Hand-over after the visit to a soft-toy company with its own cutting, sewing and stuffing lines.

They want a fluffy spider companion robot: a cordless plush for a desk or bedside that listens, sends speech over home Wi-Fi to their voice service and answers aloud. Their present talking toys feel like a box in a sock, and parents can't wash them. They plan 20,000 a year at a shelf price near 120 US dollars, and want a works cost under 30 dollars.

What they need:

- A friendly spider with plump legs. How many legs, and how it shows expression, is up to us. No seam, socket or control may show from the front.
- At most 230 mm across the legs and 120 mm high, to fit their gift box. Under 300 g, so that a small child can carry it by one leg.
- Legs that a child can fold 90 degrees up or under, and that drop back by themselves.
- No hard box to be felt in a hug.
- A stroke on the forehead wakes it. There must also be an off switch and a button for talking and pairing.
- 3.7 V rechargeable supply, as in their other toys, with four hours of talk per charge. Recharging takes under six hours from 5 V through USB-C. The socket must accept the largest standard plug body, 12.35 x 6.5 mm.
- Hand washing, with the electronics taken out without tools.
- Toy-safety pulls: 90 N for ten seconds on any hard part that a child can grip, and 70 N on seams that hold a limb.
- Use indoors, in rooms up to 35 °C.

Their sewing staff will finish the toy, so nobody should have to solder on that line. They are open about who makes the other parts and how.

---

**What the hug and the wash ask for**

Two demands pull against each other. The electronics must come out without tools, yet nobody should feel them. That rules out boards and speaker sewn into the stuffing one by one. I put everything electrical but the touch sensor into one closed case, the voice core, and let only one lead leave it, for the forehead.

The running time sizes the core. With the radio always awake, I estimate a mean draw of 250 mA in talk, so four hours would take 1,000 mAh and leave no reserve. I therefore choose a radio module that sleeps between packets, and limit the mean draw to 180 mA, or 720 mAh in four hours. One 3.7 V pouch cell of about 52 x 34 x 5 mm gives 1,000 mAh. With a 45 mm wide board over it and a 28 mm speaker over the board, the case comes to 50 x 80 x 29 mm.

The body is a round furry mass, 114 mm wide and 102.5 mm high, which is head and body in one. The core could lie flat or stand. Lying flat, it needs an 80 x 50 mm opening in a belly that is only about 70 x 80 mm where it meets the flap, so nothing is left for a seam. Standing on its narrow end, it passes through a window of 29.3 x 51.3 mm. I stand it up, with socket, switches and status light on the lower end, behind a belly flap with hook and loop tape. The price is that the toy must lie on its side or back to charge.

**Moving parts, or none**

Driven legs or eyes would give more expression. But four hours of talk already take most of the cell, each motor would be another hard lump in a hug, and the 30 dollar aim has to cover a radio board, a cell and a good deal of hand sewing. So nothing is driven. The voice carries the expression, and the eyes are fixed.

The legs are stuffed socks. I use six rather than eight, which saves two hand-sewn roots. Three patterns serve both sides, so three forms make all six. The quarter of each leg next to the body stays unstuffed and folds there. A leg weighs about 9 g with its centre some 20 mm from the fold, so less than 2 N mm lays it back on the table. The empty root must be slacker than that, which needs a sample. The middle roots differ by 9 mm in height from side to side, the rear ones by 2 mm.

Each sock is gathered to a 12 mm mouth and ladder-stitched to the body twice round. The 70 N pull then spreads over 2 x 38 mm of stitching, about 0.9 N per mm.

**Fur without a seam in the face**

The skin is white polyester pile on knit. Flat patterns with darts would put seams across the face, and our shop can't close them to a double curve. I shape three panels over forms instead: one face and two backs. One seam runs over the crown, 2 mm behind the body's centre, and one down the back. At each seam the pile is sheared to 1 mm and 6 mm is turned in, so the seam stays thin and the pile covers it. A tricot belly panel laps the turned-in edges and carries the window.

**Eyes that stay on**

Embroidered eyes have nothing to pull off, but they are flat. I want a glossy dome with a raised heart-shaped lid. Each eye is three ABS mouldings: a yellow cup, a black lens and a pink lid. The lid's three pegs pass through the lens and are heat-staked behind the cup. A peg is 2.4 mm thick, or 4.5 mm², so even if one took the whole 90 N it would see 20 MPa.

A 7 mm post on the cup goes through the fur. A cut hole would run in the knit, so the post follows an awl between the loops. A felt patch and a 22 mm acetal washer clamp the cloth behind. The post's weakest ring, 6 mm outside and 2.6 mm inside, has 23 mm² and sees 4 MPa. The washer is the weak link. In nylon, with a 2.4 mm disc and 1.3 mm fingers, I estimate that it would hold 112 N as a lasting load, a margin of only a quarter. That is too little where a loose eye could choke a child, so the disc is 3.4 mm thick and the fingers are 1.8 mm. Strength in bending grows with the square of the thickness, and the fingers gain least: 112 x (1.8 / 1.3)² = 215 N in dry nylon. Wet nylon would keep only about half of that. Acetal has some four fifths of dry nylon's strength, or 172 N, and loses hardly any in water. That is nearly twice the pull, but still an estimate, so the washer goes first on the test list, dry and wet. Its fingers are over twice as stiff as thin ones, so it is snapped on with a hand press. The eyes are handed, which makes six tools for them alone. That is my dearest choice in tooling.

**The voice core**

The case is two ABS halves with 2 mm side walls and 1.5 mm broad faces, closed by four screws. Here the cost aim decides the layout: every opening on the port end and shoulder straddles the parting line, so neither mould needs a slide. The square openings are widest at the parting and lean 5 degrees, so that the steel shuts on a slope. The plug recess is 12.8 x 7 mm, which takes the largest plug body.

The cell is glued to a foam pad in the back half, with 3.2 mm between it and the board for its leads and swelling. The speaker sits on a foam gasket behind 37 grille holes of 2.3 mm. The microphone is 32 mm from the speaker's centre, in a silicone boot behind its own port. The radio's antenna stands in a nose at the upper end, clear of cell, speaker and screws. The core's main bought parts are radio module, cell, speaker, capsule, switches, connectors and screws.

The power slide has its own detent. The talk button closes after 0.25 mm at 1.6 N, and the board's edge lies 0.6 mm behind its flange, so the switch closes first. Two foam pads on the flap carry the core and hold its end 2.7 mm off the flap. The slide stands out 1.2 mm and the button 1 mm, so the toy's weight doesn't press them.

The core sits in a pouch of thin woven polyester, cut as one blank and folded. Round that go two identical foam shells, cored out over the speaker and microphone so that no fibre lies on them. Blown polyester fibre fills the rest.

**The one lead that leaves**

A copper foil, 16 x 40 mm on felt, lies behind the forehead and senses a stroke through the fur. Its lead runs through the filling and the pouch's roof, and hangs in a slack loop in front of the core, long enough for the core to come right out. It ends in a keyed plug that stands 7.8 mm proud, for finger and thumb. The sewing line only pushes this plug in. All other leads stay inside the case, and are long enough to be plugged with the front half lying open beside the back.

With the core out, a child can grip the touch plug, and its thin lead would tear far below 90 N and free a piece small enough to choke on. A woven tape from plug to pouch must take that pull; how it grips the plug has to be worked out.

**Order of work**

The eyes go into the face panel, then the touch pad. Pouch and loop tapes are sewn to the belly panel, and the skin is sewn inside out and turned. The cushions are glued round the pouch, fibre is blown in with a dummy core in place, and the back seam is closed. Legs follow. The core is built and tested apart, plugged in and slid up into the pouch, and the flap is pressed shut. For washing, the last steps run backwards.

**Check against the brief**

The model below still lacks the plug's tape, and can't be released without it.

- Width and height: met, about 200 mm of 230 and 102.5 mm of 120.
- Mass: I estimate 200 to 230 g against 300 g; to be weighed.
- Nothing visible from the front: met for socket and controls, which are underneath. The seam follows the body's outline, where pile and legs should hide it. The front and middle legs are stitched to the face panel itself, so their roots need hiding too; both to be judged on a sample.
- Legs folding and dropping back: to be tested.
- Hug: to be tested. From below, only the pads and the flap cover the end of the case, and from above only fibre and fur.
- Stroke, off switch, button for talk and pairing: all provided; sensing through fur and felt is to be tested.
- Listening and answering over Wi-Fi: not shown. Pickup and loudness through cloth, fibre and fur, and radio range, are to be tested.
- 3.7 V: met. Four hours: 1,000 / 180 = 5.6 h on paper; to be tested. Loud speech draws more at its crests.
- Recharge: 1,000 mAh at 0.28 A is 3.6 h, about four with the tail. Met on paper in cooler rooms while the toy isn't talking. At 35 °C it isn't shown: a linear charger loses (5 - 3.7) x 0.28 = 0.36 W, which by the estimate below warms the case by 7 K and the board by 12 K. The cell between them may thus reach the charger's 45 °C stop. If a sample pauses, the current must come down.
- USB-C plug room: met, 12.8 x 7 mm for 12.35 x 6.5 mm.
- Washing: the core needs no tools, but its end lies 1.7 mm inside the window with nothing to grip. Unless a sample slides out freely, a pull tab must be added. Foil and plug stay in the skin, and must be tested wet.
- 90 N and 70 N pulls: missed at the touch plug as drawn; the rest to be tested, washer first.
- 35 °C room: not shown, as the sum passes by only 3 K; to be tested. With the radio always awake, talk would make 0.93 W. I estimate 20 K per watt through the filling, so the case would run about 18 K warm and the board about 30 K. The radio and voice rest when the board passes 60 °C, so unbroken talk would pause in such a room. At 180 mA the board runs 30 x 180 / 250 = 22 K warm, at 57 °C; above about 208 mA talk would pause again. The 3 K rest on an estimated heat path, so draw and board temperature must be measured in a 35 °C room, and whether speech stays fluent has to be tested. On the cable, talk's 0.67 W and the charger's 0.36 W exceed the 0.77 W that 208 mA makes, so talk would pause there unless the charger rests meanwhile. Long talk on the cable can also pause the charge.
- No soldering on the sewing line: met, provided that the touch foil arrives with its lead already joined.
- Works cost under 30 dollars: not costed. Parts, tools and sewing time must be priced at 20,000 a year before release. No motors, slide-free case moulds and shared leg patterns serve it.

design.py (build123d, millimetres) builds the pieces and their assembly, and ends with product, the parts list, where each made piece names the folder of its shop programs. Its other words: bodies: what moves as one, the first standing still; joins: how the copies of a body hold; joints: a tree, each at 0 in the pose drawn; holds_by: the pair that keeps a setting, or hand, or load; lifted: off the floor for this move; cables: drawn only; order: each copy with the way it comes from, and how far; show: about six seconds of the product at work; flexes: a piece that bends as the hinge; yearly: how many are made in a year; spec: the ratings, loads, sizes and flows of such a product. Part 1 of 2:

FILE: design.py
import functools
import math

from build123d import *


UP = (Align.CENTER, Align.CENTER, Align.MIN)
DOWN = (Align.CENTER, Align.CENTER, Align.MAX)
FAR = 200
RIGHT, LEFT = 1, -1  # as seen from the front
SIDES = (RIGHT, LEFT)

# Body
FUR = 3  # knit and pile: the 10 mm hairs lie along the nap and loft to this, and the stuffed shapes are smaller by it; single hairs are not drawn
# Each panel gets its fullness over a form, since the shop can't close darts in a flat pattern to a double curve
SEAM_ALLOWANCE, HEM, SEAM_R = 6, 1, 1.2  # at each seam the pile is sheared down to HEM, and the panel is turned in and stitched to its neighbour
BODY_W, BODY_H = 114, 102.5
WAIST_Z = 47.5  # height of the widest line
SAG = 10  # the belly's curve would close so far under the table
DEEP = 1.02  # depth over width of each level
RUMP = 5  # the lower back is fuller by twice this
FACE_SEAM_Y = 2  # a second seam runs from it down the middle of the back

# Legs: stuffed socks, each gathered at its mouth and ladder-stitched to the body twice round
# Shape: reach and drop from the root's centre to the paw's, arch over that chord, radius at root, knee and paw
LEG_SHAPE = {"front": (14, 29, 2.5, 13, 16.5, 17), "middle": (22, 27, 4.5, 14.5, 17, 15.5), "rear": (27, 20, 3, 15, 18.5, 15)}
LEG_BEARING = {"front": 49, "middle": 76, "rear": 107}  # round the body from the nose
LEG_Z = {("front", RIGHT): 34.5, ("front", LEFT): 34.5, ("middle", RIGHT): 41.5, ("middle", LEFT): 32.5, ("rear", RIGHT): 36.5, ("rear", LEFT): 38.5}  # the left middle leg nests under the rear one, and the right rear leg behind the middle one
LEG_ROOT, LEG_SINK, LEG_MOUTH_D = 8, 1.5, 12  # the root's centre stands so far off the mouth, which is drawn into the body's pile
LEG_FOLD, LEG_SLACK, LEG_PACK = 0.25, 3.5, 0.2  # this share of a leg's length is left unstuffed, so that it flops; the filling thins toward it, and presses into the paw
LEG_FLEX = 90  # each way: up against the head, or under the belly

# Eyes, each in its own frame: z looks out, the seat is z = 0
EYE_D, EYE_Z = 28.5, 53.5
EYE_SPLAY, EYE_TILT = 21, 7  # each looks outward and upward by these angles
EYE_SEAT = (18.5, -40)  # x and y of the seat's centre, deep in the pile
SOCKET_GAP, SOCKET_BLEND = 0.6, 5
CUP_T, EYE_LAND = 2, 0.5
DOME_R, DOME_D, DOME_BLEND = 42, 30, 4  # a flat dome that turns steeply down toward DOME_D
PUPIL_D, PUPIL_AT, GLANCE = 27, (-2, 1), 0.5  # off centre toward the nose, so that the cup's rim shows as a crescent; both glance to the right
HORN_W = 0.5  # where the crescent gets thinner than this, the cup's floor carries it on to its point
LENS_T, SPIGOT_D, SPIGOT_H = 2, 18, 0.8  # a spigot on the cup's floor stiffens it and enters the lens
LID_T, LID_EDGE, LID_CORNER = 1.5, 0.8, 1
LOBE_R, LOBES = 8.3, [(6.2, -7), (-8.2, -8)]  # the outer lobe stands higher
LID_PEGS, LENS_PEG = [(-5.5, -4), (5.5, -4), (0, -7)], (-5, 10)  # the lid's pass through lens and cup, the lens's through the cup
PEG_D, PEG_DRAFT, EYE_PLAY, STAKE_D, STAKE_H = 2.4, 0.6, 0.2, 4.4, 1  # each peg is heat-staked into a counterbore in the cup's back
POST_D, POST_L, POST_BORE = 7, 14.5, 2.8  # post and stud follow an awl between the knit's loops; no hole is cut, which would run
NECK_L, BARB_ROOT_D, BARB_Z, BARB_PITCH, BARB_LAND, BARBS = 4.5, 6, 11.5, 1.2, 0.3, 2
PATCH_D, PATCH_T, PATCH_SQUEEZE = 25, 1, 0.3
KEY_D, KEY_Y = 3, 7.8  # a stud through fur and felt keeps the heart upright
WASHER_D, WASHER_T, WASHER_DISH_D, WASHER_SLIT, FINGER_T = 22, 3.4, 9.4, 1.2, 1.8  # thick enough to hold nearly twice the 90 N pull
WASHER_Z = PATCH_SQUEEZE - FUR - PATCH_T
WASHER_BORE, WASHER_RISE = BARB_ROOT_D + EYE_PLAY, BARB_Z + WASHER_Z
DOME_Z = CUP_T + EYE_LAND - sum(math.sqrt(r**2 - x**2) for r, x in ((DOME_R - DOME_BLEND, DOME_D / 2 - DOME_BLEND), (DOME_BLEND, (EYE_D - DOME_D) / 2 + DOME_BLEND)))

# Belly, flap, pouch, cushions and touch pad
BELLY_Y = 4.5  # their common centre
BELLY_T, BELLY_W, BELLY_L = 1, 61, 72  # tricot, lapped on the panels' allowance; its window is the pouch's mouth
OPENING = (48, 58, 19)  # what the panels' allowance leaves open: width, length, corner
FLAP_T, FLAP, FLAP_Y, FLAP_FOLD_Y, FLAP_OPEN = 2, (50, 64, 12), 8.5, 34, 180  # short plush, stitched to the back panels behind its fold
TAPE_W, TAPE_L, TAPE_T, TAPE_X = 6, 28, 0.6, 20  # low hook and loop tape, on either side of the window
PAD_L, PAD_W, PAD_T, PAD_X, PAD_SQUEEZE = 36, 6, 3, 9.5, 0.3  # two pads on the flap carry the core, and keep its switches free
CLOTH, CUT_R = 0.5, 2  # thin woven cloth; corners of die-cut pieces
POUCH_PLAY, POUCH_LAP, FOLD_R, LAP_GAP = 0.15, 6, 0.5, 0.1  # the pouch is one flat blank, folded and stitched through its laps
LEAD_ROOM, HEADROOM = 1, 2  # the touch lead's slack hangs before the core, and leaves over it
LEAD_SLOT, LEAD_SLOT_Y = (11, 3), -12  # it passes the touch plug; the bar tack that then shuts it and grips the lead is not drawn
CUSHION_R, CUSHION_H, CUSHION_Z, CUSHION_FRONT = 44, 45, 48, -25.5  # two foam shells round the pouch, so that a hug doesn't feel the box; fibre lies over them
POCKET_DRAFT, CHAMBER, CHAMBER_H, CHAMBER_DRAFT, SOUND_HOLE_D = 3, (64, 44), 16, 20, 16  # each is cored out, which keeps speaker and microphone free
LABEL_W, LABEL_L, LABEL_AT, LABEL_TURN = 18, 26, (28, 14), -80
TOUCH_AXIS, TOUCH_R, TOUCH_LEAN = (0.4, 42), 57.2, 33  # the pad curves about this y and z, against the inside of the forehead
TOUCH_FELT, TOUCH_FOIL = (20, 44, 1), (16, 40, 0.05)

# Voice core in its own frame: x across, y along it with the port face at -y, the case parts at z = 0
CASE_W, CASE_H, CASE_R, CASE_EDGE, WALL, DRAFT = 50, 80, 6.5, 2.5, 2, 1
CASE_BACK, CASE_FRONT, FLOOR = 13.5, 15.5, 1.5  # depth of each half, and the thickness of its broad face
NOSE_X, SHOULDER = 3, (10, 29.5)  # the nose holds the antenna, 15 clear of cell, speaker, plugs and screws; the touch plug stands free on the shoulder beside it
LIP_T, LIP_H, LIP_PLAY, LIP_SIDE_L, LIP_NOSE_L, LIP_NOSE_X = 0.8, 1.2, 0.15, 44, 16, -9.5
RIB_T, RIB_DRAFT, SHUT_OFF, WINDOW_R = 0.9, 0.8, 5, 0.5
SCREW_D, PILOT_D, CLEAR_D, BOSS_D, BOSS_WEB = 2, 1.6, 2.3, 4.4, 3
CASE_SCREW_L, SHORT_SCREW_L = 8, 6
CASE_SCREW_X, CORNER_SCREW_Y, SIDE_SCREW_Y = 20, -35, 5
CASE_SCREWS = [(side * CASE_SCREW_X, y) for side in SIDES for y in (CORNER_SCREW_Y, SIDE_SCREW_Y)]
WELL_D, WELL_OUT_D, WELL_FLOOR = 4.6, 6.8, 2
BOARD_W, BOARD_T, BOARD_Z, BOARD_Y1 = 45, 1.2, -1.6, 29.3  # BOARD_Z is its top; the antenna stands out over BOARD_Y1
BOSS_NOTCH, BOARD_TONGUE, BOARD_HOLE_D, BOARD_EDGE_GAP, BOARD_CHAMFER = 3, (5.6, -37.75), 2.2, 0.7, 4
LEAD_NOTCH = (3, 6)  # the cell's leads come up through it
BOARD_SCREWS = [(-19.8, -26), (19.8, -26), (19.8, 12.5)]
BOARD_PIN_Y, BOARD_REST_Y = -6, 20  # ribs carry the board, and a pin on each of the first two locates it
BOARD_PINS, PIN_D, PIN_H, PIN_HOLE_D, PIN_BOSS_D = [(side * 20, BOARD_PIN_Y) for side in SIDES], 1.4, 2, 1.6, 3
CELL_Y, CELL_PLAY, CELL_RIB_H, CELL_RIB_X, CELL_RIB_L = -11.6, 0.5, 3, 10, 8  # its protection board lies at the port end
CELL_PAD = (30, 44, 1)
SPEAKER_Y = -12
GRILLE_HOLE_D, GRILLE_PITCH, GRILLE_RINGS = 2.3, 3.6, 3
GASKET_D, GASKET_BORE, GASKET_T, GASKET_SQUEEZED = 30, 24, 1.5, 1.05
SEAT_D, SEAT_T, SEAT_H = 30.6, 1, 2.2
CLAMP_BORE, CLAMP_T, CLAMP_SKIRT, CLAMP_BOSS_H, CLAMP_EAR_D, CLAMP_PLAY = 24.8, 2, 0.9, 5, 5.4, 0.15
CLAMP_SCREWS = [(-18, SPEAKER_Y), (18, SPEAKER_Y)]
MIC_AT, MIC_PORT_D, MIC_POCKET_D, MIC_POCKET_H = (14, 17), 1.5, 8, 4.7
BOOT_LIP, BOOT_HOLE_D, BOOT_MOUTH_D, BOOT_STRETCH, BOOT_SQUEEZE = 1, 4.6, 5.6, 0.5, 0.2  # stretched 9% over the capsule, its wall squeezed by a quarter
USB_SHELL, USB_MOUTH, USB_L = (8.94, 3.2), (8.34, 2.56), 6.8  # USB Type-C receptacle
USB_Y, USB_PLAY = -35.55, 0.3
USB_PLUG_ROOM, USB_RECESS = (12.8, 7), 0.9  # takes the largest USB Type-C plug's body, 12.35 x 6.5, with square corners
USB_LEGS, USB_LEG_SLOT = [(x, y) for x in (-4.32, 4.32) for y in (3, -0.8)], (0.6, 1.2)
POWER_AT, KNOB, KNOB_OUT, SLIDE_PLATE = (11.2, -33.4), (4.2, 3.8), 1.2, (8.5, 6)
TALK_AT, BUTTON_D, BUTTON_OUT, BUTTON_FLANGE_D = (-13.4, -33.7), 4.6, 1, 6.2
BUTTON_STOP = 0.6  # the board's edge lies so far behind the button's flange, so that the switch always closes first; the switch's bracket takes a hard push
TACT, TACT_STEM_D, TACT_STEM_OUT, TACT_TRAVEL = (4.5, 3, 3.2), 2, 2.4, 0.25
TACT_LEGS, TACT_LEG, TACT_HOLE_D = [(side * 1.6, 2.1) for side in SIDES], (0.6, 0.3, 2), 0.9  # its steel bracket is soldered through the board
CAP_T, CAP_PLAY, CAP_GRIP, OVERTRAVEL = 1.2, 0.3, 0.04, 0.45  # the caps are pressed onto their switches, and trapped behind the port wall
PIPE_X, PIPE_D, PIPE_COLLAR_D, PIPE_COLLAR_T, PIPE_PLAY, PIPE_END_Y = -8.45, 2, 3, 1, 0.2, -35.4
PITCH, SOCKET_DEPTH, SOCKET_H, SOCKET_WALL, PLUG_IN, PLUG_HEAD, PLUG_GRIP = 1.25, 3.4, 4.4, 0.6, 3.2, 1.3, 0.04
PLUG_LEAD_IN = 0.2
CELL_SOCKET, SPEAKER_SOCKET, MIC_SOCKET = (15, -19), (3, -7), (12.5, 1)
TOUCH_SOCKET = (16.5, SHOULDER[1])  # its mouth
TOUCH_PLUG, TOUCH_PLUG_IN, TOUCH_SOCKET_L, TOUCH_PLAY = (5.6, 4.8, 12.8), 5, 8, 0.3  # 2.5 mm crimp plug; 7.8 of its body stands out, for finger and thumb
TOUCH_PINS, TOUCH_PIN, TOUCH_HOLE_D = [(side * 1.25, -7) for side in SIDES], (0.64, 0.64, 2.2), 1.1
BACK_FLOOR, FRONT_FLOOR, PORT_WALL = FLOOR - CASE_BACK, CASE_FRONT - FLOOR, WALL - CASE_H / 2
BOARD_Y0 = PORT_WALL + CAP_PLAY + CAP_T + BUTTON_STOP
SPEAKER_Z = FRONT_FLOOR - GASKET_SQUEEZED
TOUCH_Z = BOARD_Z + SOCKET_WALL + TOUCH_PLUG[1] / 2

# The stack on the belly, and the pouch's outside; the core stands in it on its port face
LINING_Z = FLAP_T + HEM
FOOT_Z = LINING_Z + BELLY_T
CORE_Y, CORE_Z = BELLY_Y + LEAD_ROOM / 2, FLAP_T + PAD_T - PAD_SQUEEZE + CASE_H / 2
POUCH_X, POUCH_Y = ((size / 2 + POUCH_PLAY + CLOTH) for size in (CASE_BACK + CASE_FRONT, CASE_W + LEAD_ROOM))
POUCH_TOP, POUCH_END = CORE_Z + CASE_H / 2 + HEADROOM + CLOTH, POUCH_Y + LAP_GAP + CLOTH

# Loudspeaker 28 x 5
SPEAKER_D = 28  # outside diameter
SPEAKER_H = 5  # depth over all
SPEAKER_RIM = 2  # width of the gasket on the rim
SPEAKER_RIM_H = 0.6  # gasket thickness
SPEAKER_TRAY = 2.6  # basket depth, rim to floor
SPEAKER_FLOOR = 22  # diameter of the basket's floor
SPEAKER_CUP = 13.5  # magnet cup diameter
SPEAKER_VENT = 2.2  # vents in the floor

# Electret capsule 6 x 2.7
ELECTRET_MIC_D = 6  # diameter of the can
ELECTRET_MIC_H = 2.7  # height of the can, without terminals and cloth (0.2)
ELECTRET_MIC_FELT = 4.4  # diameter of the dust cloth
ELECTRET_MIC_PORT = 0.8  # sound hole under the cloth
ELECTRET_MIC_PITCH = 2.2  # between the terminals
ELECTRET_MIC_PAD = 1.3  # solder pad
ELECTRET_MIC_PAD_T = 0.2  # how far the solder stands out behind
ELECTRET_MIC_PIN_D = 0.4  # pin diameter (a capsule without pins: within the solder)
ELECTRET_MIC_PIN_L = 0.2  # how far the pins stand out behind (without pins: the solder's height)

# Lithium polymer cell 503450
LIPO_CELL_T = 5  # thickness, new
LIPO_CELL_W = 34  # width
LIPO_CELL_LONG = 51.5  # length with the board, without leads

# Slide switch, right angle
SLIDE_SWITCH_L = 8.6  # body length along the travel
SLIDE_SWITCH_W = 4.4  # body width
SLIDE_SWITCH_H = 4.5  # body height, along the lever
SLIDE_SWITCH_TURN = 90  # 0: lever up from the board, 90: lever level with the board
SLIDE_SWITCH_MID = 2.2  # height of the body's middle above the board
SLIDE_SWITCH_LEVER = 4  # how far the lever stands out
SLIDE_SWITCH_LEVER_X = 2  # lever size along the travel
SLIDE_SWITCH_LEVER_Y = 1.5  # lever size across
SLIDE_SWITCH_TRAVEL = 2  # travel from one position to the next
SLIDE_SWITCH_WAYS = 2  # positions
SLIDE_SWITCH_PINS = [[-2, 0], [0, 0], [2, 0]]  # pins' places on the board, x and y
SLIDE_SWITCH_PEGS = [-4.1, 4.1]  # x of the frame's solder legs, if it has them
SLIDE_SWITCH_PIN = 0.6  # pin width
SLIDE_SWITCH_HOLE, SLIDE_SWITCH_PEG_HOLE = 0.9, 1.5  # in the board


# ---------------------------------------------------------------- the stuffed shapes


def semi_height(above, inset=0.0):
    return (BODY_H - WAIST_Z if above else WAIST_Z + SAG) - inset


def level(z, inset=0.0):
    """The body's outline at height z, so far inside the fur: half width, half depth, y of its centre."""
    wide, high = BODY_W / 2 - inset, semi_height(z > WAIST_Z, inset)
    half = wide * math.sqrt(1 - ((z - WAIST_Z) / high) ** 2)
    slope, rump_slope = DEEP * (WAIST_Z - z) * (wide / high) ** 2 / half, -6 * RUMP * (1 - z / BODY_H) ** 2 / BODY_H
    rump = RUMP * (1 - z / BODY_H) ** 3 + inset * (math.hypot(1, slope) - math.hypot(1, slope + rump_slope)) / 2  # keeps the wall even down the back
    return half, half * DEEP + rump, rump


CORE = Plane(((CASE_FRONT - CASE_BACK) / 2, CORE_Y, CORE_Z), (0, -1, 0), (-1, 0, 0))
TOUCH_PLACE = Pos(0, *TOUCH_AXIS) * Rot(TOUCH_LEAN, 0, 0) * Pos(0, 0, TOUCH_R)
CUSHION_PLACE = {side: Plane((0, BELLY_Y, CUSHION_Z), (0, 0, -side), (side, 0, 0)).location for side in SIDES}
SIDE_SEAM, BELLY_SEAM = Plane.XZ.offset(-FACE_SEAM_Y), Plane.XY.offset(FLAP_T)
SEAMS = {  # the planes that bound each panel, looking into it
    "face": (SIDE_SEAM, BELLY_SEAM),
    "back": (-SIDE_SEAM, Plane.YZ, BELLY_SEAM),  # the right one
}


def eye_plane(side):
    """An eye's seat: z looks out, y is up."""
    return Plane(Pos(side * EYE_SEAT[0], EYE_SEAT[1], EYE_Z) * Rot(0, 0, side * EYE_SPLAY) * Rot(90 - EYE_TILT, 0, 0))


def leg_ball(leg, u):
    """The ball that sweeps a leg, at the share u of its arch from root to paw: centre, radius, and how fast each changes."""
    reach, drop, arch, root, knee, paw = LEG_SHAPE[leg]
    chord, over = Vector(reach, 0, -drop), Vector(drop, 0, reach).normalized() * 4 * arch
    radius = (1 - u) * (1 - 2 * u) * root + 4 * u * (1 - u) * knee + u * (2 * u - 1) * paw
    return Vector(LEG_ROOT, 0, 0) + chord * u + over * u * (1 - u), radius, chord + over * (1 - 2 * u), (4 * u - 3) * root + (4 - 8 * u) * knee + (4 * u - 1) * paw


def leg_plane(leg, side):
    """A leg's frame: its mouth is x = 0, and x looks out of the body. It is rolled forward about x until the paw lies on the table."""
    z, bearing = LEG_Z[leg, side], math.radians(LEG_BEARING[leg])
    half, depth, y = level(z)
    at = Vector(side * half * math.sin(bearing), y - depth * math.cos(bearing), z)
    out = Vector(at.X, (at.Y - y) / DEEP**2, (z - WAIST_Z) * (BODY_W / 2 / semi_height(False)) ** 2).normalized()
    hanging = Plane(at - out * LEG_SINK, out, out.cross(Vector(0, 0, 1).cross(out)))
    paws = (leg_ball(leg, k / 50)[:2] for k in range(25, 51))
    roll = math.acos(min((radius - hanging.origin.Z - out.Z * centre.X) / (hanging.z_dir.Z * centre.Z) for centre, radius in paws))
    return Plane(hanging.location * Rot(-side * math.degrees(roll), 0, 0))


def block(x, y, z):
    """The room between two limits on each axis."""
    with BuildPart() as room:
        with Locations(tuple(sum(limits) / 2 for limits in (x, y, z))):
            Box(*(high - low for low, high in (x, y, z)))
    return room.part


@functools.cache
def plain_body(inset=0.0):
    """The stuffed body, so far inside the fur; it runs on a little below the belly."""
    with BuildPart() as body:
        for angle in (*range(-70, 81, 10), 85, 89):
            z = WAIST_Z + semi_height(angle > 0, inset) * math.sin(math.radians(angle))
            half, depth, y = level(z, inset)
            with BuildSketch(Plane.XY.offset(z)), Locations((0, y)):
                Ellipse(half, depth)
        loft()
    return body.part


@functools.cache
def body_form(inset=0.0):
    """The body with the two hollows that the eyes draw into it."""
    with BuildPart() as socket:
        Cylinder(EYE_D / 2 + SOCKET_GAP + inset, EYE_D, align=UP)
        fillet(socket.edges().group_by(Axis.Z)[0], SOCKET_GAP + inset)
    with BuildPart() as body:
        add(plain_body(inset))
        for side in SIDES:
            add(eye_plane(side).offset(-inset).location * Rot(0, 0, 90 - 90 * side) * socket.part, mode=Mode.SUBTRACT)
            fillet(body.edges(Select.NEW).filter_by(GeomType.BSPLINE), SOCKET_BLEND - inset)
    return body.part


@functools.cache
def within_allowances():
    """What the upright seams' allowances leave open: they run out above the belly panel."""
    with BuildPart() as room:
        add(plain_body(FUR + SEAM_ALLOWANCE))
        add(block((-BELLY_W / 2, BELLY_W / 2), (BELLY_Y - BELLY_L / 2, BELLY_Y + BELLY_L / 2), (-FAR / 2, WAIST_Z / 2)))
    return room.part


def seam_opening(seam):
    """The inner edge of a body seam's allowance, in the seam's plane."""
    upright = seam.to_local_coords(section(within_allowances(), seam, mode=Mode.PRIVATE))
    with BuildSketch() as opening:
        if seam is BELLY_SEAM:
            with Locations((0, BELLY_Y)):
                RectangleRounded(*OPENING)
        else:
            add(upright)
    return opening.sketch


def tuck(seam, opening, behind=FAR):
    """The room that an allowance takes before its seam's plane and what lies behind that, all but the opening."""
    with BuildPart() as fold:
        with BuildSketch(seam.offset(HEM)):
            Rectangle(2 * FAR, 2 * FAR)
            add(opening, mode=Mode.SUBTRACT)
        extrude(amount=-HEM - behind)
    return fold.part


def panel_form(panel):
    """What a body panel wraps: the room inside its fur and its allowances."""
    with BuildPart() as form:
        add(body_form(FUR))
        for seam in SEAMS[panel]:
            add(tuck(seam, seam_opening(seam)), mode=Mode.SUBTRACT)
    return form.part


@functools.cache
def leg_form(leg, inset=0.0, start=0.0, slack=0.0):
    """A stuffed leg, so far inside the fur, from the share start of its length on; it is thinner there by slack."""
    with BuildPart() as form:
        for v in (k / 6 for k in range(7)):
            centre, ball, way, swell = leg_ball(leg, start + v * (1 - start))
            ball -= inset + slack * (1 - v) ** 2
            lean = -math.asin((swell + 2 * slack * (1 - v) / (1 - start)) / way.length)
            tip = math.copysign(math.radians(88), v - 0.5)
            for angle in sorted(lean + (tip - lean) * k / 6 for k in range(7 if v in (0, 1) else 1)):  # the ends close as balls
                with BuildSketch(Plane(centre + way.normalized() * ball * math.sin(angle), (way.Z, 0, -way.X), way)):
                    Circle(ball * math.cos(angle))
        loft()
    return form.part


def sock_form(leg):
    """What a leg's fur wraps; a stalk stands in its mouth."""
    with BuildPart() as form:
        add(leg_form(leg, FUR))
        split(bisect_by=Plane.YZ.offset(HEM))
        with Locations(Plane.YZ.offset(HEM)):
            Cylinder(LEG_MOUTH_D / 2, HEM + SEAM_ALLOWANCE, align=DOWN)
    return form.part


# ---------------------------------------------------------------- fur, cloth and filling


@functools.cache
def make_body_panel(name):
    with BuildPart() as panel:
        add(body_form())
        for seam in SEAMS[name]:
            split(bisect_by=seam)
        fillet([edge for seam in SEAMS[name] if seam is not BELLY_SEAM for edge in panel.edges().filter_by(seam) if edge.geom_type != GeomType.LINE], SEAM_R)
        add(panel_form(name), mode=Mode.SUBTRACT)
    return panel.part


def make_left_back_panel():
    with BuildPart() as panel:
        mirror(make_body_panel("back"), Plane.YZ)
    return panel.part


def make_belly():
    with BuildPart() as belly:
        with BuildSketch():
            Ellipse(BELLY_W / 2, BELLY_L / 2)
            RectangleRounded(2 * (POUCH_X - CLOTH), 2 * (POUCH_Y - CLOTH), CUT_R, mode=Mode.SUBTRACT)
        extrude(amount=BELLY_T)
    return belly.part


def make_flap():
    with BuildPart() as flap:
        with BuildSketch():
            RectangleRounded(*FLAP)
        extrude(amount=FLAP_T)
    return flap.part


def make_tape():
    with BuildPart() as tape:
        Box(TAPE_W, TAPE_L, TAPE_T, align=UP)
    return tape.part


def make_leg(leg):
    """One piece of fur, folded and seamed along its underside; that seam is not drawn"""
    with BuildPart() as sock:
        add(leg_form(leg))
        split(bisect_by=Plane.YZ)
        add(sock_form(leg), mode=Mode.SUBTRACT)
    return sock.part


def make_leg_filling(leg):
    with BuildPart() as filling:
        add(leg_form(leg, FUR - LEG_PACK, LEG_FOLD, LEG_SLACK))
    return filling.part


def cushion_form():
    """A cushion's outside: z = 0 is the face on which the two meet, and its front is cut back behind the eyes."""
    with BuildPart() as form:
        with BuildSketch(Plane.YZ):
            Ellipse(CUSHION_R, CUSHION_H)
            Rectangle(FAR, FAR, align=(Align.MIN, Align.MIN), mode=Mode.INTERSECT)
        revolve(axis=Axis.Z)
        split(bisect_by=-Plane.XZ.offset(BELLY_Y - CUSHION_FRONT))
    return form.part


def cushion_hollow():
    with BuildPart() as hollow:
        with BuildSketch(Plane.XY.offset(POUCH_X)):
            Rectangle(FAR, 2 * POUCH_END)
        extrude(amount=POUCH_X, dir=(0, 0, -1), taper=-POCKET_DRAFT)
        with BuildSketch(Plane.XY.offset(POUCH_X)):
            SlotOverall(*CHAMBER)
        extrude(amount=CHAMBER_H, taper=CHAMBER_DRAFT)
        fillet(hollow.edges().group_by(Axis.Z)[-1], CHAMBER_H / 2)
        with BuildSketch(Plane.XY.offset(POUCH_X + CHAMBER_H)):
            Circle(SOUND_HOLE_D / 2)
        extrude(amount=CUSHION_H - POUCH_X - CHAMBER_H, taper=DRAFT)
    return hollow.part


def make_cushion():
    with BuildPart() as cushion:
        add(cushion_form())
        add(cushion_hollow(), mode=Mode.SUBTRACT)
    return cushion.part


def curved_sheet(width, length, thickness, under=0.0):
    """A layer of the touch pad, so far under the pad's top, which is z = 0."""
    radius = TOUCH_R - under - thickness
    arc = math.degrees(length / (radius + thickness / 2))
    with BuildPart() as sheet:
        with BuildSketch(Plane(Pos(0, 0, -TOUCH_R) * Rot(-arc / 2, 0, 0) * Plane.XZ.location)), Locations((0, radius)):
            Rectangle(width, thickness, align=(Align.CENTER, Align.MIN))
        revolve(axis=Axis((0, 0, -TOUCH_R), (1, 0, 0)), revolution_arc=arc)
    return sheet.part


def make_body_filling():
    """Blown fibre takes the room between fur and cushions, and fills the face round the eyes' washers."""
    with BuildPart() as filling:
        add(body_form(FUR))
        add(tuck(SIDE_SEAM, seam_opening(SIDE_SEAM), HEM), mode=Mode.SUBTRACT)
        add(tuck(Plane.YZ, seam_opening(Plane.YZ), HEM) & block((-FAR, FAR), (FACE_SEAM_Y, FAR), (0, FAR)), mode=Mode.SUBTRACT)
        split(bisect_by=Plane.XY.offset(FOOT_Z + CLOTH))
        for side in SIDES:
            add(CUSHION_PLACE[side] * cushion_form(), mode=Mode.SUBTRACT)
        add(block((-POUCH_X, POUCH_X), (BELLY_Y - POUCH_END, BELLY_Y + POUCH_END), (0, POUCH_TOP)), mode=Mode.SUBTRACT)
        add(TOUCH_PLACE * curved_sheet(TOUCH_FELT[0], TOUCH_FELT[1] + HEM, FUR + TOUCH_FELT[2] + TOUCH_FOIL[2], -FUR), mode=Mode.SUBTRACT)
        with Locations(*[eye_plane(side) for side in SIDES]):
            Cylinder(PATCH_D / 2, WASHER_T - WASHER_Z, align=DOWN, mode=Mode.SUBTRACT)
            Cone(POST_D / 2 + FINGER_T, POST_D + FINGER_T, POST_L, align=DOWN, mode=Mode.SUBTRACT)
    return filling.part


def pouch_lines():
    """The pouch's middle line across it (x, z) and along it (y, z), each ending in feet, and round one side (x, y), ending in laps."""
    side, end, lap, top, foot = (at - CLOTH / 2 for at in (POUCH_X, POUCH_Y, POUCH_END, POUCH_TOP, FOOT_Z + CLOTH))
    across, along = ([(-wall - POUCH_LAP, foot), (-wall, foot), (-wall, top), (wall, top), (wall, foot), (wall + POUCH_LAP, foot)] for wall in (side, end))
    return across, along, [(side - POUCH_LAP, -lap), (side, -lap), (side, lap), (side - POUCH_LAP, lap)]


def make_pouch():
    """Its mouth is down, and its four feet are stitched to the belly panel round the window."""
    across, along, around = pouch_lines()
    fold = FOLD_R + CLOTH / 2
    strips = [(Plane.XZ.offset(fold - along[3][0]), across, along[3][0] - along[2][0]), (Plane.YZ.offset(fold + across[2][0]), along, across[3][0] - across[2][0])]
    strips += [(Plane.XY.offset(fold + across[1][1]), [(side * x, y) for x, y in around], across[2][1] - across[1][1]) for side in SIDES]
    with BuildPart() as pouch:
        for plane, line, width in strips:
            with BuildSketch(plane):
                with BuildLine():
                    FilletPolyline(*line, radius=fold)
                trace(line_width=CLOTH)
            extrude(amount=width - 2 * fold, dir=plane.z_dir)
        with BuildSketch(Plane.XY.offset(POUCH_TOP)), Locations((0, LEAD_SLOT_Y)):
            SlotOverall(*LEAD_SLOT)
        extrude(amount=-CLOTH, mode=Mode.SUBTRACT)
    return pouch.part


def make_core_pad():
    with BuildPart() as pad:
        with BuildSketch():
            RectangleRounded(PAD_W, PAD_L, CUT_R)
        extrude(amount=PAD_T)
    return pad.part


def make_care_label():
    with BuildPart() as label:
        with BuildSketch():
            RectangleRounded(LABEL_W, LABEL_L, CUT_R, align=(Align.CENTER, Align.MIN))
        extrude(amount=CLOTH)
    return label.part


def make_touch_felt():
    return curved_sheet(*TOUCH_FELT)


def make_touch_foil():
    return curved_sheet(*TOUCH_FOIL, TOUCH_FELT[2])


# ---------------------------------------------------------------- eyes


def dome(grow=0.0):
    """What lies under an eye's surface."""
    with BuildPart() as under:
        with Locations(Plane((0, 0, DOME_Z), (0, 0, -1), (0, 1, 0))):
            Sphere(DOME_R + grow)
        with Locations((0, 0, -CUP_T)):
            Cylinder(DOME_D / 2 + grow, EYE_D, rotation=(0, 0, 90), align=UP, mode=Mode.INTERSECT)
        fillet(under.faces().filter_by(GeomType.SPHERE).edges(), DOME_BLEND + grow)
    return under.part


def pupil_at(side):
    return side * PUPIL_AT[0] + GLANCE, PUPIL_AT[1]


def crescent(side):
    """Where the cup's rim stands up beside the pupil; it runs on past the eye's edge."""
    x, y = pupil_at(side)
    off, pupil = math.hypot(x, y), PUPIL_D / 2
    horns = ((pupil + EYE_PLAY / 2) ** 2 - (EYE_D / 2 - HORN_W) ** 2 - off**2) / (2 * off)
    with BuildSketch() as rim:
        with Locations(Rot(0, 0, math.degrees(math.atan2(-y, -x))) * Pos(horns, 0)):
            Rectangle(EYE_D, 2 * EYE_D, align=(Align.MIN, Align.CENTER))
        with Locations((x, y)):
            Circle(pupil + EYE_PLAY / 2, mode=Mode.SUBTRACT)
    return rim.sketch


def post_bore():
    with BuildPart() as bore:
        with BuildSketch(Plane.XY.offset(CUP_T + SPIGOT_H)):
            Circle(POST_BORE / 2)
        extrude(amount=POST_L + SPIGOT_H, dir=(0, 0, -1), taper=RIB_DRAFT)
    return bore.part


def lens_peg(side):
    return side * LENS_PEG[0], LENS_PEG[1]


def peg_holes(places, counterbored=False):
    with BuildPart() as holes:
        with Locations(*places):
            Cylinder((PEG_D + EYE_PLAY) / 2, EYE_D, align=UP)
            if counterbored:
                Cylinder((STAKE_D + EYE_PLAY) / 2, STAKE_H, align=UP)
    return holes.part


def peg(at, top, staked):
    """As staked, or as moulded, with the head's plastic still in its length."""
    with BuildPart() as stud:
        with BuildSketch(Plane.XY.offset(STAKE_H)), Locations(at):
            Circle(PEG_D / 2)
        extrude(amount=top - STAKE_H, taper=-PEG_DRAFT)
        with BuildSketch(Plane.XY.offset(STAKE_H)), Locations(at):
            Circle((STAKE_D if staked else PEG_D) / 2)
        if staked:
            extrude(amount=-STAKE_H)
        else:
            extrude(amount=STAKE_H * (STAKE_D / PEG_D) ** 2, dir=(0, 0, -1), taper=PEG_DRAFT)
    return stud.part


def on_dome(at):
    return DOME_Z + math.sqrt(DOME_R**2 - at[0] ** 2 - at[1] ** 2)


def make_eye_cup(side):
    """The tough back of an eye: its rim locates the lens, and its barbed post takes the washer."""
    with BuildPart() as cup:
        Cylinder(EYE_D / 2, EYE_D, rotation=(0, 0, 90), align=UP)
        with BuildSketch(Plane.XY.offset(CUP_T)):
            Circle(EYE_D)
            add(crescent(side), mode=Mode.SUBTRACT)
        extrude(amount=EYE_D, mode=Mode.SUBTRACT)
        add(dome(), mode=Mode.INTERSECT)
        Cylinder((SPIGOT_D - EYE_PLAY) / 2, CUP_T + SPIGOT_H, align=UP)
        barbs = [(d / 2, -BARB_Z - k * BARB_PITCH - land) for k in range(BARBS) for d, land in ((BARB_ROOT_D, 0), (POST_D, 0), (POST_D, BARB_LAND))]
        with BuildSketch(Plane.XZ):
            Polygon((0, 0), (0, -POST_L), (BARB_ROOT_D / 2 - 0.3, -POST_L), *barbs[::-1], (BARB_ROOT_D / 2, -NECK_L - 0.4), (POST_D / 2 - rib_lean(NECK_L), -NECK_L), (POST_D / 2, 0), align=None)
        revolve(axis=Axis.Z)
        fillet(cup.edges().filter_by_position(Axis.Z, 0, 0).sort_by_distance((0, 0, 0))[0], 0.5)
        with Locations((0, KEY_Y)):
            Cone(KEY_D / 2 - rib_lean(FUR), KEY_D / 2, -WASHER_Z - EYE_PLAY, align=DOWN)
        chamfer(cup.edges(Select.LAST).group_by(Axis.Z)[0], KEY_D / 3)
        add(post_bore(), mode=Mode.SUBTRACT)
        add(peg_holes([*LID_PEGS, lens_peg(side)], counterbored=True), mode=Mode.SUBTRACT)
    return cup.part


def lens_hollow():
    with BuildPart() as hollow:
        Cylinder(SPIGOT_D / 2, EYE_D, align=UP)
        add(dome(-LENS_T), mode=Mode.INTERSECT)
    return hollow.part


def make_eye_lens(side, staked=True):
    """A polished shell of even wall. The lid clamps its lower half to the cup, and a peg at its rim holds the top."""
    with BuildPart() as lens:
        with BuildSketch(Plane.XY.offset(CUP_T)):
            Circle(EYE_D / 2)
            with Locations(pupil_at(side)):
                Circle(PUPIL_D / 2, mode=Mode.INTERSECT)
        extrude(amount=EYE_D)
        add(dome(), mode=Mode.INTERSECT)
        add(lens_hollow(), mode=Mode.SUBTRACT)
        add(peg_holes(LID_PEGS), mode=Mode.SUBTRACT)
        add(peg(lens_peg(side), on_dome(LENS_PEG) - LENS_T / 2, staked))
    return lens.part


def make_heart_lid(side, staked=True):
    lobes = [(side * x, y) for x, y in LOBES]
    with BuildPart() as lid:
        with BuildSketch() as heart:
            with Locations(*lobes):
                Circle(LOBE_R)
            with Locations((0, LOBES[0][1])):
                Rectangle(2 * EYE_D, EYE_D, align=(Align.CENTER, Align.MAX))
            Circle(EYE_D / 2, mode=Mode.INTERSECT)
            corners = heart.vertices().filter_by(lambda v: v.Y > LOBES[0][1] + LID_CORNER).sort_by(Axis.X)
            fillet([corners[0], corners[-1]], LID_CORNER)
            fillet(heart.vertices().sort_by_distance((0, 0, 0))[0], LID_CORNER / 4)
        extrude(amount=EYE_D)
        add(dome(LID_T), mode=Mode.INTERSECT)
        fillet([edge for wall in lid.faces().filter_by(GeomType.CYLINDER) for edge in wall.edges() if edge.bounding_box().min.Z > CUP_T], LID_EDGE)
        add(dome(), mode=Mode.SUBTRACT)
        for at in LID_PEGS:
            add(peg(at, on_dome(at) + LID_T / 2, staked))
    return lid.part


def make_eye_patch():
    with BuildPart() as patch:
        Cylinder(PATCH_D / 2, PATCH_T, align=UP)
        Hole(POST_D / 2)
        with Locations((0, KEY_Y)):
            Hole(KEY_D / 2)
    return patch.part


def make_eye_washer():
    """A stiff disc with four long fingers, which spring over the post's barbs and stand behind the last."""
    rise, bore, dish = WASHER_RISE, WASHER_BORE / 2, WASHER_DISH_D / 2
    with BuildPart() as washer:
        with BuildSketch(Plane.XZ):
            Polygon((WASHER_D / 2, 0), (dish, 0), (bore, FINGER_T - rise), (bore, -rise), (bore + FINGER_T, -rise), (dish + FINGER_T / 2, -WASHER_T), (WASHER_D / 2, -WASHER_T), align=None)
        revolve(axis=Axis.Z)
        with BuildSketch(Plane.XY.offset(-WASHER_T)), PolarLocations(0, 4):
            Rectangle(WASHER_DISH_D, WASHER_SLIT, align=(Align.MIN, Align.CENTER))
        extrude(amount=rise, dir=(0, 0, -1), taper=-RIB_DRAFT, mode=Mode.SUBTRACT)
    return washer.part


# ---------------------------------------------------------------- voice core: case and mouldings


def port_plane(x, y, z=0.0):
    """A plane parallel to the port face, looking out of it."""
    return Plane((x, y, z), (1, 0, 0), (0, -1, 0))


def rib_lean(height):
    return height * math.tan(math.radians(RIB_DRAFT))


@functools.cache
def case_form(depth, inset=0.0):
    """A case half as a solid, from the parting toward the sign of depth."""
    with BuildPart() as form:
        with BuildSketch() as outline:
            Polygon((-CASE_W / 2, -CASE_H / 2), (CASE_W / 2, -CASE_H / 2), (CASE_W / 2, SHOULDER[1]), SHOULDER, (NOSE_X, CASE_H / 2), (-CASE_W / 2, CASE_H / 2), align=None)
            fillet(outline.vertices(), CASE_R)
            if inset:
                offset(amount=-inset)
        extrude(amount=abs(depth) - inset * FLOOR / WALL, dir=(0, 0, math.copysign(1, depth)))
        draft(form.faces().filter_by(Plane.XY, reverse=True), Plane.XY, math.copysign(DRAFT, depth))
        fillet(form.edges().group_by(Axis.Z)[-1 if depth > 0 else 0], max(CASE_EDGE - inset, 0.8))
    return form.part


@functools.cache
def case_lips(grow=0.0):
    """The tongues on the back half; grown, the rebates in the front half."""
    with BuildPart() as lips:
        with BuildSketch():
            with GridLocations(CASE_W - 2 * WALL + LIP_T, 0, 2, 1):
                Rectangle(LIP_T + 2 * grow, LIP_SIDE_L + 2 * grow)
            with Locations((LIP_NOSE_X, LIP_T / 2 - PORT_WALL)):
                Rectangle(LIP_NOSE_L + 2 * grow, LIP_T + 2 * grow)
        extrude(amount=LIP_H + grow)
        if not grow:
            chamfer(lips.edges().group_by(Axis.Z)[-1], 0.2)
    return lips.part


def window(wide, high, centre):
    """A square opening in the case's rim, whose sides lean out toward the parting."""
    ends, waist = (centre - high / 2, centre + high / 2), wide / 2 + (abs(centre) + high / 2) * math.tan(math.radians(SHUT_OFF))
    side = [(waist - abs(z) * math.tan(math.radians(SHUT_OFF)), z) for z in (ends[0], 0, ends[1])]
    with BuildSketch() as opening:
        Polygon(*side, *[(-x, z) for x, z in side[::-1]], align=None)
        fillet(opening.vertices().filter_by(lambda v: abs(v.Y) > WINDOW_R), WINDOW_R)
    return opening.sketch


@functools.cache
def case_openings():
    """All openings straddle the parting, so that neither mould needs a slide; the square ones are widest there, so that the moulds shut on a slope."""
    with BuildPart() as openings:
        with BuildSketch(port_plane(0, PORT_WALL + 0.5)):
            SlotOverall(USB_SHELL[0] + 2 * USB_PLAY, USB_SHELL[1] + 2 * USB_PLAY)
            with Locations((TALK_AT[0], 0)):
                Circle(BUTTON_D / 2 + CAP_PLAY)
            with Locations((PIPE_X, 0)):
                Circle((PIPE_D + PIPE_PLAY) / 2)
            with Locations((POWER_AT[0], 0)):
                add(window(KNOB[0] + SLIDE_SWITCH_TRAVEL + 2 * OVERTRAVEL, KNOB[1] + 2 * CAP_PLAY, BOARD_Z + SLIDE_SWITCH_MID))
        extrude(amount=2 * WALL)
        with BuildSketch(port_plane(0, USB_RECESS - CASE_H / 2)):
            add(window(*USB_PLUG_ROOM, 0))
        extrude(amount=WALL)
        with BuildSketch(port_plane(TOUCH_SOCKET[0], TOUCH_SOCKET[1] + WALL)):
            add(window(*(size + 2 * (SOCKET_WALL + TOUCH_PLAY) for size in TOUCH_PLUG[:2]), TOUCH_Z))
        extrude(amount=2.5 * WALL)
    return openings.part


@functools.cache
def screw_wells():
    with BuildPart() as wells:
        with BuildSketch(Plane.XY.offset(WELL_FLOOR)), Locations(*CASE_SCREWS):
            Circle(WELL_D / 2)
        extrude(amount=CASE_FRONT, taper=-RIB_DRAFT)
    return wells.part


def make_case_back():
    rest = BOARD_Z - BOARD_T
    bay_x = LIPO_CELL_W / 2 + CELL_PLAY
    with BuildPart() as inside:
        for top, places in ((0, CASE_SCREWS), (rest, BOARD_SCREWS)):
            with Locations((0, 0, top)), Locations(*places):
                Cone(BOSS_D / 2 + rib_lean(top + CASE_BACK), BOSS_D / 2, top + CASE_BACK, align=DOWN)
        with BuildSketch():
            for x, y in CASE_SCREWS:  # webs tie the bosses to the walls
                with Locations((x, y)):
                    Rectangle(CASE_R, BOSS_WEB, rotation=math.degrees(math.atan2(-(y == CORNER_SCREW_Y), x / abs(x))), align=(Align.MIN, Align.CENTER))
        extrude(amount=CASE_BACK, dir=(0, 0, -1), taper=-RIB_DRAFT)
        with BuildSketch(Plane.XY.offset(rest)):
            for x, y in BOARD_SCREWS:
                with Locations((x, y)):
                    Rectangle(CASE_R, BOSS_WEB, rotation=0 if x > 0 else 180, align=(Align.MIN, Align.CENTER))
            for side in SIDES:
                with Locations((side * bay_x, BOARD_PIN_Y), (side * bay_x, BOARD_REST_Y)):  # these flank the cell and carry the board
                    Rectangle(CASE_R, RIB_T, rotation=90 - 90 * side, align=(Align.MIN, Align.CENTER))
        extrude(amount=rest + CASE_BACK, dir=(0, 0, -1), taper=-RIB_DRAFT)
        with Locations((0, 0, rest)), Locations(*BOARD_PINS):
            Cone(PIN_BOSS_D / 2 + rib_lean(rest + CASE_BACK), PIN_BOSS_D / 2, rest + CASE_BACK, align=DOWN)
            Cylinder(PIN_D / 2, PIN_H, align=UP)
        chamfer(inside.edges().filter_by_position(Axis.Z, rest + PIN_H, rest + PIN_H), 0.3)
        with Locations((0, CELL_Y + LIPO_CELL_LONG / 2 + CELL_PLAY + RIB_T / 2, BACK_FLOOR)), GridLocations(2 * CELL_RIB_X, 0, 2, 1):
            Box(CELL_RIB_L, RIB_T, CELL_RIB_H, align=UP)
        add(case_form(-CASE_BACK, WALL / 2), mode=Mode.INTERSECT)
    with BuildPart() as back:
        add(case_form(-CASE_BACK))
        add(case_form(-CASE_BACK, WALL), mode=Mode.SUBTRACT)
        add(inside.part)
        add(case_lips())
        add(case_openings(), mode=Mode.SUBTRACT)
        for top, places in ((0, CASE_SCREWS), (rest, BOARD_SCREWS)):
            with Locations((0, 0, top)), Locations(*places):
                lean = rib_lean(top - BACK_FLOOR) / 2  # the pilot has its size half way down
                Cone(PILOT_D / 2 - lean, PILOT_D / 2 + lean, top - BACK_FLOOR, align=DOWN, mode=Mode.SUBTRACT)
                Cone(PILOT_D / 2, CLEAR_D / 2, 0.4, align=DOWN, mode=Mode.SUBTRACT)
    return back.part


def make_case_front():
    with BuildPart() as inside:
        with BuildSketch(), Locations(*CASE_SCREWS):
            Circle(WELL_OUT_D / 2)
        extrude(amount=FRONT_FLOOR + 0.5, taper=-RIB_DRAFT)
        with BuildSketch(Plane.XY.offset(FRONT_FLOOR - CLAMP_BOSS_H)), Locations(*CLAMP_SCREWS):
            Circle(BOSS_D / 2)
        extrude(amount=CLAMP_BOSS_H + 0.5, taper=-RIB_DRAFT)
        with Locations((0, SPEAKER_Y, FRONT_FLOOR)):
            Cone(SEAT_D / 2 + SEAT_T, SEAT_D / 2 + SEAT_T + 0.1, SEAT_H, align=DOWN)
            Cylinder(SEAT_D / 2, SEAT_H, align=DOWN, mode=Mode.SUBTRACT)
        with Locations((*MIC_AT, FRONT_FLOOR)):
            Cone(MIC_POCKET_D / 2 + SEAT_T, MIC_POCKET_D / 2 + SEAT_T + 0.1, MIC_POCKET_H, align=DOWN)
            Cone(MIC_POCKET_D / 2 + 0.04, MIC_POCKET_D / 2, MIC_POCKET_H, align=DOWN, mode=Mode.SUBTRACT)
        add(case_form(CASE_FRONT, WALL / 4), mode=Mode.INTERSECT)
    with BuildPart() as front:
        add(case_form(CASE_FRONT))
        add(case_form(CASE_FRONT, WALL), mode=Mode.SUBTRACT)
        add(inside.part)
        for cut in (screw_wells(), case_lips(LIP_PLAY), case_openings()):
            add(cut, mode=Mode.SUBTRACT)
        with Locations(*CASE_SCREWS):
            Cylinder(CLEAR_D / 2, WELL_FLOOR, align=UP, mode=Mode.SUBTRACT)
        with Locations((0, 0, FRONT_FLOOR - CLAMP_BOSS_H)), Locations(*CLAMP_SCREWS):
            Cylinder(PILOT_D / 2, CLAMP_BOSS_H, align=UP, mode=Mode.SUBTRACT)
            Cone(CLEAR_D / 2, PILOT_D / 2, 0.4, align=UP, mode=Mode.SUBTRACT)
        with BuildSketch(Plane.XY.offset(FRONT_FLOOR)):
            with Locations(MIC_AT):
                Circle(MIC_PORT_D / 2)
            with Locations((0, SPEAKER_Y)):
                for ring in range(GRILLE_RINGS + 1):
                    with PolarLocations(ring * GRILLE_PITCH, max(6 * ring, 1)):
                        Circle(GRILLE_HOLE_D / 2)
        extrude(amount=WALL, mode=Mode.SUBTRACT)
    return front.part


def make_speaker_clamp():
    """A ring on the back of the speaker's rim; its ears come down on their bosses as the gasket is squeezed. The ears' seats are z = 0."""
    rim = SPEAKER_Z - SPEAKER_RIM_H - 0.5 - (FRONT_FLOOR - CLAMP_BOSS_H)
    outer = SEAT_D / 2 - CLAMP_PLAY
    with BuildPart() as clamp:
        with BuildSketch():
            Circle(outer)
            SlotCenterToCenter(CLAMP_SCREWS[1][0] - CLAMP_SCREWS[0][0], CLAMP_EAR_D)
            Circle(CLAMP_BORE / 2, mode=Mode.SUBTRACT)
            with Locations(*[(x, 0) for x, _ in CLAMP_SCREWS]):
                Circle(CLEAR_D / 2, mode=Mode.SUBTRACT)
        extrude(amount=CLAMP_T, dir=(0, 0, -1), taper=DRAFT)
        with BuildSketch(Plane.XZ):
            Polygon((CLAMP_BORE / 2, 0), (outer, 0), (outer - 0.07, rim + CLAMP_SKIRT), (SPEAKER_D / 2 + 0.2, rim + CLAMP_SKIRT), (SPEAKER_D / 2 + 0.1, rim), (CLAMP_BORE / 2 + 0.1, rim), align=None)
        revolve(axis=Axis.Z)
    return clamp.part

def make_speaker_foam():
    with BuildPart() as gasket:
        Cylinder(GASKET_D / 2, GASKET_T, align=UP)
        Hole(GASKET_BORE / 2)
    return gasket.part


def make_cell_pad():
    with BuildPart() as pad:
        with BuildSketch():
            RectangleRounded(*CELL_PAD[:2], CUT_R)
        extrude(amount=CELL_PAD[2])
    return pad.part


def boot_bore():
    """A lip at each end keeps the capsule in, and flares as a lead-in."""
    half = [(BOOT_MOUTH_D / 2, 0), (BOOT_HOLE_D / 2, -BOOT_LIP), ((ELECTRET_MIC_D - BOOT_STRETCH) / 2, -BOOT_LIP)]
    with BuildPart() as bore:
        with BuildSketch(Plane.XZ):
            Polygon((0, 0), *half, *[(x, -MIC_POCKET_H - z) for x, z in half[::-1]], (0, -MIC_POCKET_H), align=None)
        revolve(axis=Axis.Z)
    return bore.part


def make_mic_boot():
    with BuildPart() as boot:
        Cylinder((MIC_POCKET_D + BOOT_SQUEEZE) / 2, MIC_POCKET_H, align=DOWN)
        chamfer(boot.edges().group_by(Axis.Z)[-1], 0.4)
        add(boot_bore(), mode=Mode.SUBTRACT)
    return boot.part


def lever_pocket():
    tip = PORT_WALL + CAP_PLAY - (POWER_AT[1] - SLIDE_SWITCH_H / 2 - SLIDE_SWITCH_LEVER)
    with BuildPart() as pocket:
        with Locations((0, 0, tip)):
            Box(SLIDE_SWITCH_LEVER_X - CAP_GRIP, SLIDE_SWITCH_LEVER_Y - CAP_GRIP, tip + CAP_T, align=DOWN)
    return pocket.part


def make_slide_cap():
    """z = 0 is the face that runs behind the port wall."""
    height = CAP_PLAY + WALL + KNOB_OUT
    with BuildPart() as cap:
        with BuildSketch():
            RectangleRounded(*SLIDE_PLATE, 1)
        extrude(amount=-CAP_T)
        with BuildSketch():
            Rectangle(*KNOB)
        extrude(amount=height, taper=RIB_DRAFT)
        fillet([e for e in cap.edges() if e.bounding_box().size.Z > height / 2], 0.5)
        with Locations(Location((0, 0, height), (90, 0, 0))), GridLocations(KNOB[0] / 3, 0, 2, 1):
            Cylinder(0.3, 2 * KNOB[1], mode=Mode.SUBTRACT)  # grip for a fingernail
        add(lever_pocket(), mode=Mode.SUBTRACT)
        chamfer(cap.faces().sort_by(Axis.Z)[0].inner_wires()[0].edges(), 0.3)
    return cap.part


def make_button_cap():
    """z = 0 is the flange's face behind the port wall."""
    stem_tip = PORT_WALL + CAP_PLAY - (TALK_AT[1] - TACT[1] / 2 - TACT_STEM_OUT)
    with BuildPart() as cap:
        with BuildSketch():
            Circle(BUTTON_D / 2)
        extrude(amount=CAP_PLAY + WALL + BUTTON_OUT, taper=RIB_DRAFT)
        fillet(cap.edges().group_by(Axis.Z)[-1], 0.6)
        Cylinder(BUTTON_FLANGE_D / 2, CAP_T, align=DOWN)
        with Locations((0, 0, stem_tip)):
            Cylinder((TACT_STEM_D - CAP_GRIP) / 2, stem_tip + CAP_T, align=DOWN, mode=Mode.SUBTRACT)
        chamfer(cap.faces().sort_by(Axis.Z)[0].inner_wires()[0].edges(), 0.3)
    return cap.part


def make_light_pipe():
    """Its two collars flank the port wall, whose inside is z = 0."""
    with BuildPart() as pipe:
        with Locations((0, 0, WALL)):
            Cylinder(PIPE_COLLAR_D / 2, PIPE_COLLAR_T, align=UP)
            fillet(pipe.edges().group_by(Axis.Z)[-1], 0.6)
            Cylinder(PIPE_D / 2, WALL + PIPE_END_Y - PORT_WALL, align=DOWN)
        with Locations((0, 0, -PIPE_PLAY)):
            Cylinder(PIPE_COLLAR_D / 2, PIPE_COLLAR_T, align=DOWN)
    return pipe.part


def board_corners():
    """Notched for the case's bosses and the cell's leads, and stepped back behind the case's shoulder."""
    edge, notch, shoulder = BOARD_W / 2, CASE_SCREW_X - BOSS_NOTCH, SHOULDER[1] - WALL - BOARD_EDGE_GAP
    port_end = [BOARD_TONGUE, (BOARD_TONGUE[0], BOARD_Y0), (notch, BOARD_Y0), (notch, CORNER_SCREW_Y + BOSS_NOTCH), (edge, CORNER_SCREW_Y + BOSS_NOTCH)]
    at_leads, at_boss = ([(edge, y - wide / 2), (x, y - wide / 2), (x, y + wide / 2), (edge, y + wide / 2)]
                         for x, y, wide in ((edge - LEAD_NOTCH[0], CELL_SOCKET[1], LEAD_NOTCH[1]), (notch, SIDE_SCREW_Y, 2 * BOSS_NOTCH)))
    far_end = [(edge, shoulder - BOARD_CHAMFER), (edge - BOARD_CHAMFER, shoulder), (NOSE_X + BOARD_Y1 - shoulder, shoulder), (NOSE_X, BOARD_Y1), (-edge, BOARD_Y1)]
    return port_end + at_leads + at_boss + far_end + [(-x, y) for x, y in (port_end + at_boss)[::-1]]


def make_main_board():
    with BuildPart() as board:
        with BuildSketch() as outline:
            Polygon(*board_corners(), align=None)
            fillet(outline.vertices(), 0.7)
            with Locations(*BOARD_SCREWS):
                Circle(BOARD_HOLE_D / 2, mode=Mode.SUBTRACT)
            with Locations(*BOARD_PINS):
                Circle(PIN_HOLE_D / 2, mode=Mode.SUBTRACT)
            with Locations(TALK_AT), Locations(*TACT_LEGS):
                Circle(TACT_HOLE_D / 2, mode=Mode.SUBTRACT)
            with Locations(TOUCH_SOCKET), Locations(*TOUCH_PINS):
                Circle(TOUCH_HOLE_D / 2, mode=Mode.SUBTRACT)
            with Locations((0, USB_Y)), Locations(*USB_LEGS):
                SlotOverall(*USB_LEG_SLOT[::-1], rotation=90, mode=Mode.SUBTRACT)
            with Locations(POWER_AT):
                with Locations(*map(tuple, SLIDE_SWITCH_PINS)):
                    Circle(SLIDE_SWITCH_HOLE / 2, mode=Mode.SUBTRACT)
                with Locations(*[(x, 0) for x in SLIDE_SWITCH_PEGS]):
                    Circle(SLIDE_SWITCH_PEG_HOLE / 2, mode=Mode.SUBTRACT)
        extrude(amount=BOARD_T)
    return board.part


# ---------------------------------------------------------------- bought parts


def make_screw(length):
    """Pan head thread-forming screw, cross recess."""
    with BuildPart() as screw:
        with BuildSketch(Plane.XZ):
            Polygon((0, -length), (0.2, -length), (SCREW_D / 2, 1.6 - length), (SCREW_D / 2, 0), (1.9, 0), (1.9, 1.66), (0, 1.66), align=None)
        revolve(axis=Axis.Z)
        fillet(screw.edges().group_by(Axis.Z)[-1], 0.65)
        with Locations((0, 0, 1.66)):
            for turn in (0, 90):
                Box(2, 0.45, 0.9, rotation=(0, 0, turn), align=DOWN, mode=Mode.SUBTRACT)
    return screw.part


def make_usb_socket():
    """It lies on z = 0 with its mouth toward -y."""
    mouth = port_plane(0, -USB_L / 2, USB_SHELL[1] / 2)
    with BuildPart() as socket:
        with BuildSketch(mouth):
            RectangleRounded(*USB_SHELL, 1.55)
        extrude(amount=-USB_L)
        with BuildSketch(mouth):
            SlotOverall(*USB_MOUTH)
        extrude(amount=-6.2, mode=Mode.SUBTRACT)
        with BuildSketch(mouth.offset(-1.5)):
            Rectangle(6.7, 0.7)  # the tongue
        extrude(amount=-4.7)
        with Locations((0, 0, USB_SHELL[1] / 2)), Locations(*USB_LEGS):
            Box(0.28, 0.8, USB_SHELL[1] / 2 + 1, align=DOWN)
    return socket.part


def make_talk_switch_body():
    with BuildPart() as body:
        Box(*TACT, align=UP)
        with GridLocations(TACT[0], 0, 2, 1):
            Box(1.6, 1.2, 0.2, align=UP)  # terminals
        Box(TACT[0] - 0.4, TACT_LEGS[0][1] + TACT_LEG[1] / 2, TACT[2] - 0.4, align=(Align.CENTER, Align.MIN, Align.MIN))  # bracket
        with Locations(*TACT_LEGS):
            Box(*TACT_LEG, align=DOWN)
        with Locations(port_plane(0, -TACT[1] / 2, TACT[2] / 2)):
            Cylinder(TACT_STEM_D / 2 + 0.05, 1 + TACT_TRAVEL, align=DOWN, mode=Mode.SUBTRACT)
    return body.part


def make_talk_switch_stem():
    with BuildPart() as stem:
        with Locations(port_plane(0, 1 - TACT[1] / 2, TACT[2] / 2)):
            Cylinder(TACT_STEM_D / 2, 1 + TACT_STEM_OUT, align=UP)
        chamfer(stem.edges().group_by(Axis.Y)[0], 0.15)
    return stem.part


def plug_section(ways, grip=0.0):
    """What a plug and its socket share: the contact block with its key."""
    with BuildSketch() as section:
        Rectangle(PITCH * (ways - 1) + 1.8 + grip, SOCKET_DEPTH - 2 * SOCKET_WALL)
        Rectangle(0.8, SOCKET_DEPTH / 2, align=(Align.CENTER, Align.MIN))
    return section.sketch


def make_socket(ways):
    width = PITCH * (ways - 1) + 1.8 + 2 * SOCKET_WALL
    with BuildPart() as socket:
        Box(width, SOCKET_DEPTH, SOCKET_H, align=UP)
        Box(width + 3.2, 2.2, 0.3, align=UP)  # solder tabs
        with BuildSketch(Plane.XY.offset(SOCKET_H)):
            add(plug_section(ways))
        extrude(amount=-PLUG_IN, mode=Mode.SUBTRACT)
    return socket.part


def make_plug(ways):
    with BuildPart() as plug:
        with BuildSketch():
            add(plug_section(ways, PLUG_GRIP))
        extrude(amount=-PLUG_IN)
        chamfer(plug.edges().group_by(Axis.Z)[0], PLUG_LEAD_IN)
        Box(PITCH * (ways - 1) + 1.8 + 2 * SOCKET_WALL, SOCKET_DEPTH - 0.2, PLUG_HEAD, align=UP)
    return plug.part


def touch_plug_section(grip=0.0):
    with BuildSketch() as section:
        Rectangle(TOUCH_PLUG[0] + grip, TOUCH_PLUG[1])
        with Locations((0, TOUCH_PLUG[1] / 2)):
            Rectangle(1.2, 1.2, mode=Mode.SUBTRACT)  # keyway
    return section.sketch


def make_touch_socket():
    """It lies on z = 0 with its mouth at y = 0, toward +y."""
    mouth = port_plane(0, 0, TOUCH_Z - BOARD_Z)
    with BuildPart() as socket:
        with Locations(mouth):
            Box(*(size + 2 * SOCKET_WALL for size in TOUCH_PLUG[:2]), TOUCH_SOCKET_L, align=UP)
        with BuildSketch(mouth):
            add(touch_plug_section())
        extrude(amount=TOUCH_PLUG_IN, mode=Mode.SUBTRACT)
        with Locations(*TOUCH_PINS):
            Box(*TOUCH_PIN, align=DOWN)
    return socket.part


def make_touch_plug():
    """Its nose is y = 0."""
    with BuildPart() as plug:
        with BuildSketch(port_plane(0, 0)):
            add(touch_plug_section(PLUG_GRIP))
        extrude(amount=-TOUCH_PLUG[2])
        chamfer(plug.edges().group_by(Axis.Y)[0], PLUG_LEAD_IN)
        with Locations(port_plane(0, TOUCH_PLUG[2])):
            Box(TOUCH_PLUG[0], TOUCH_PLUG[1] + 1.2, 1, align=UP)  # a ridge to pull it by
    return plug.part
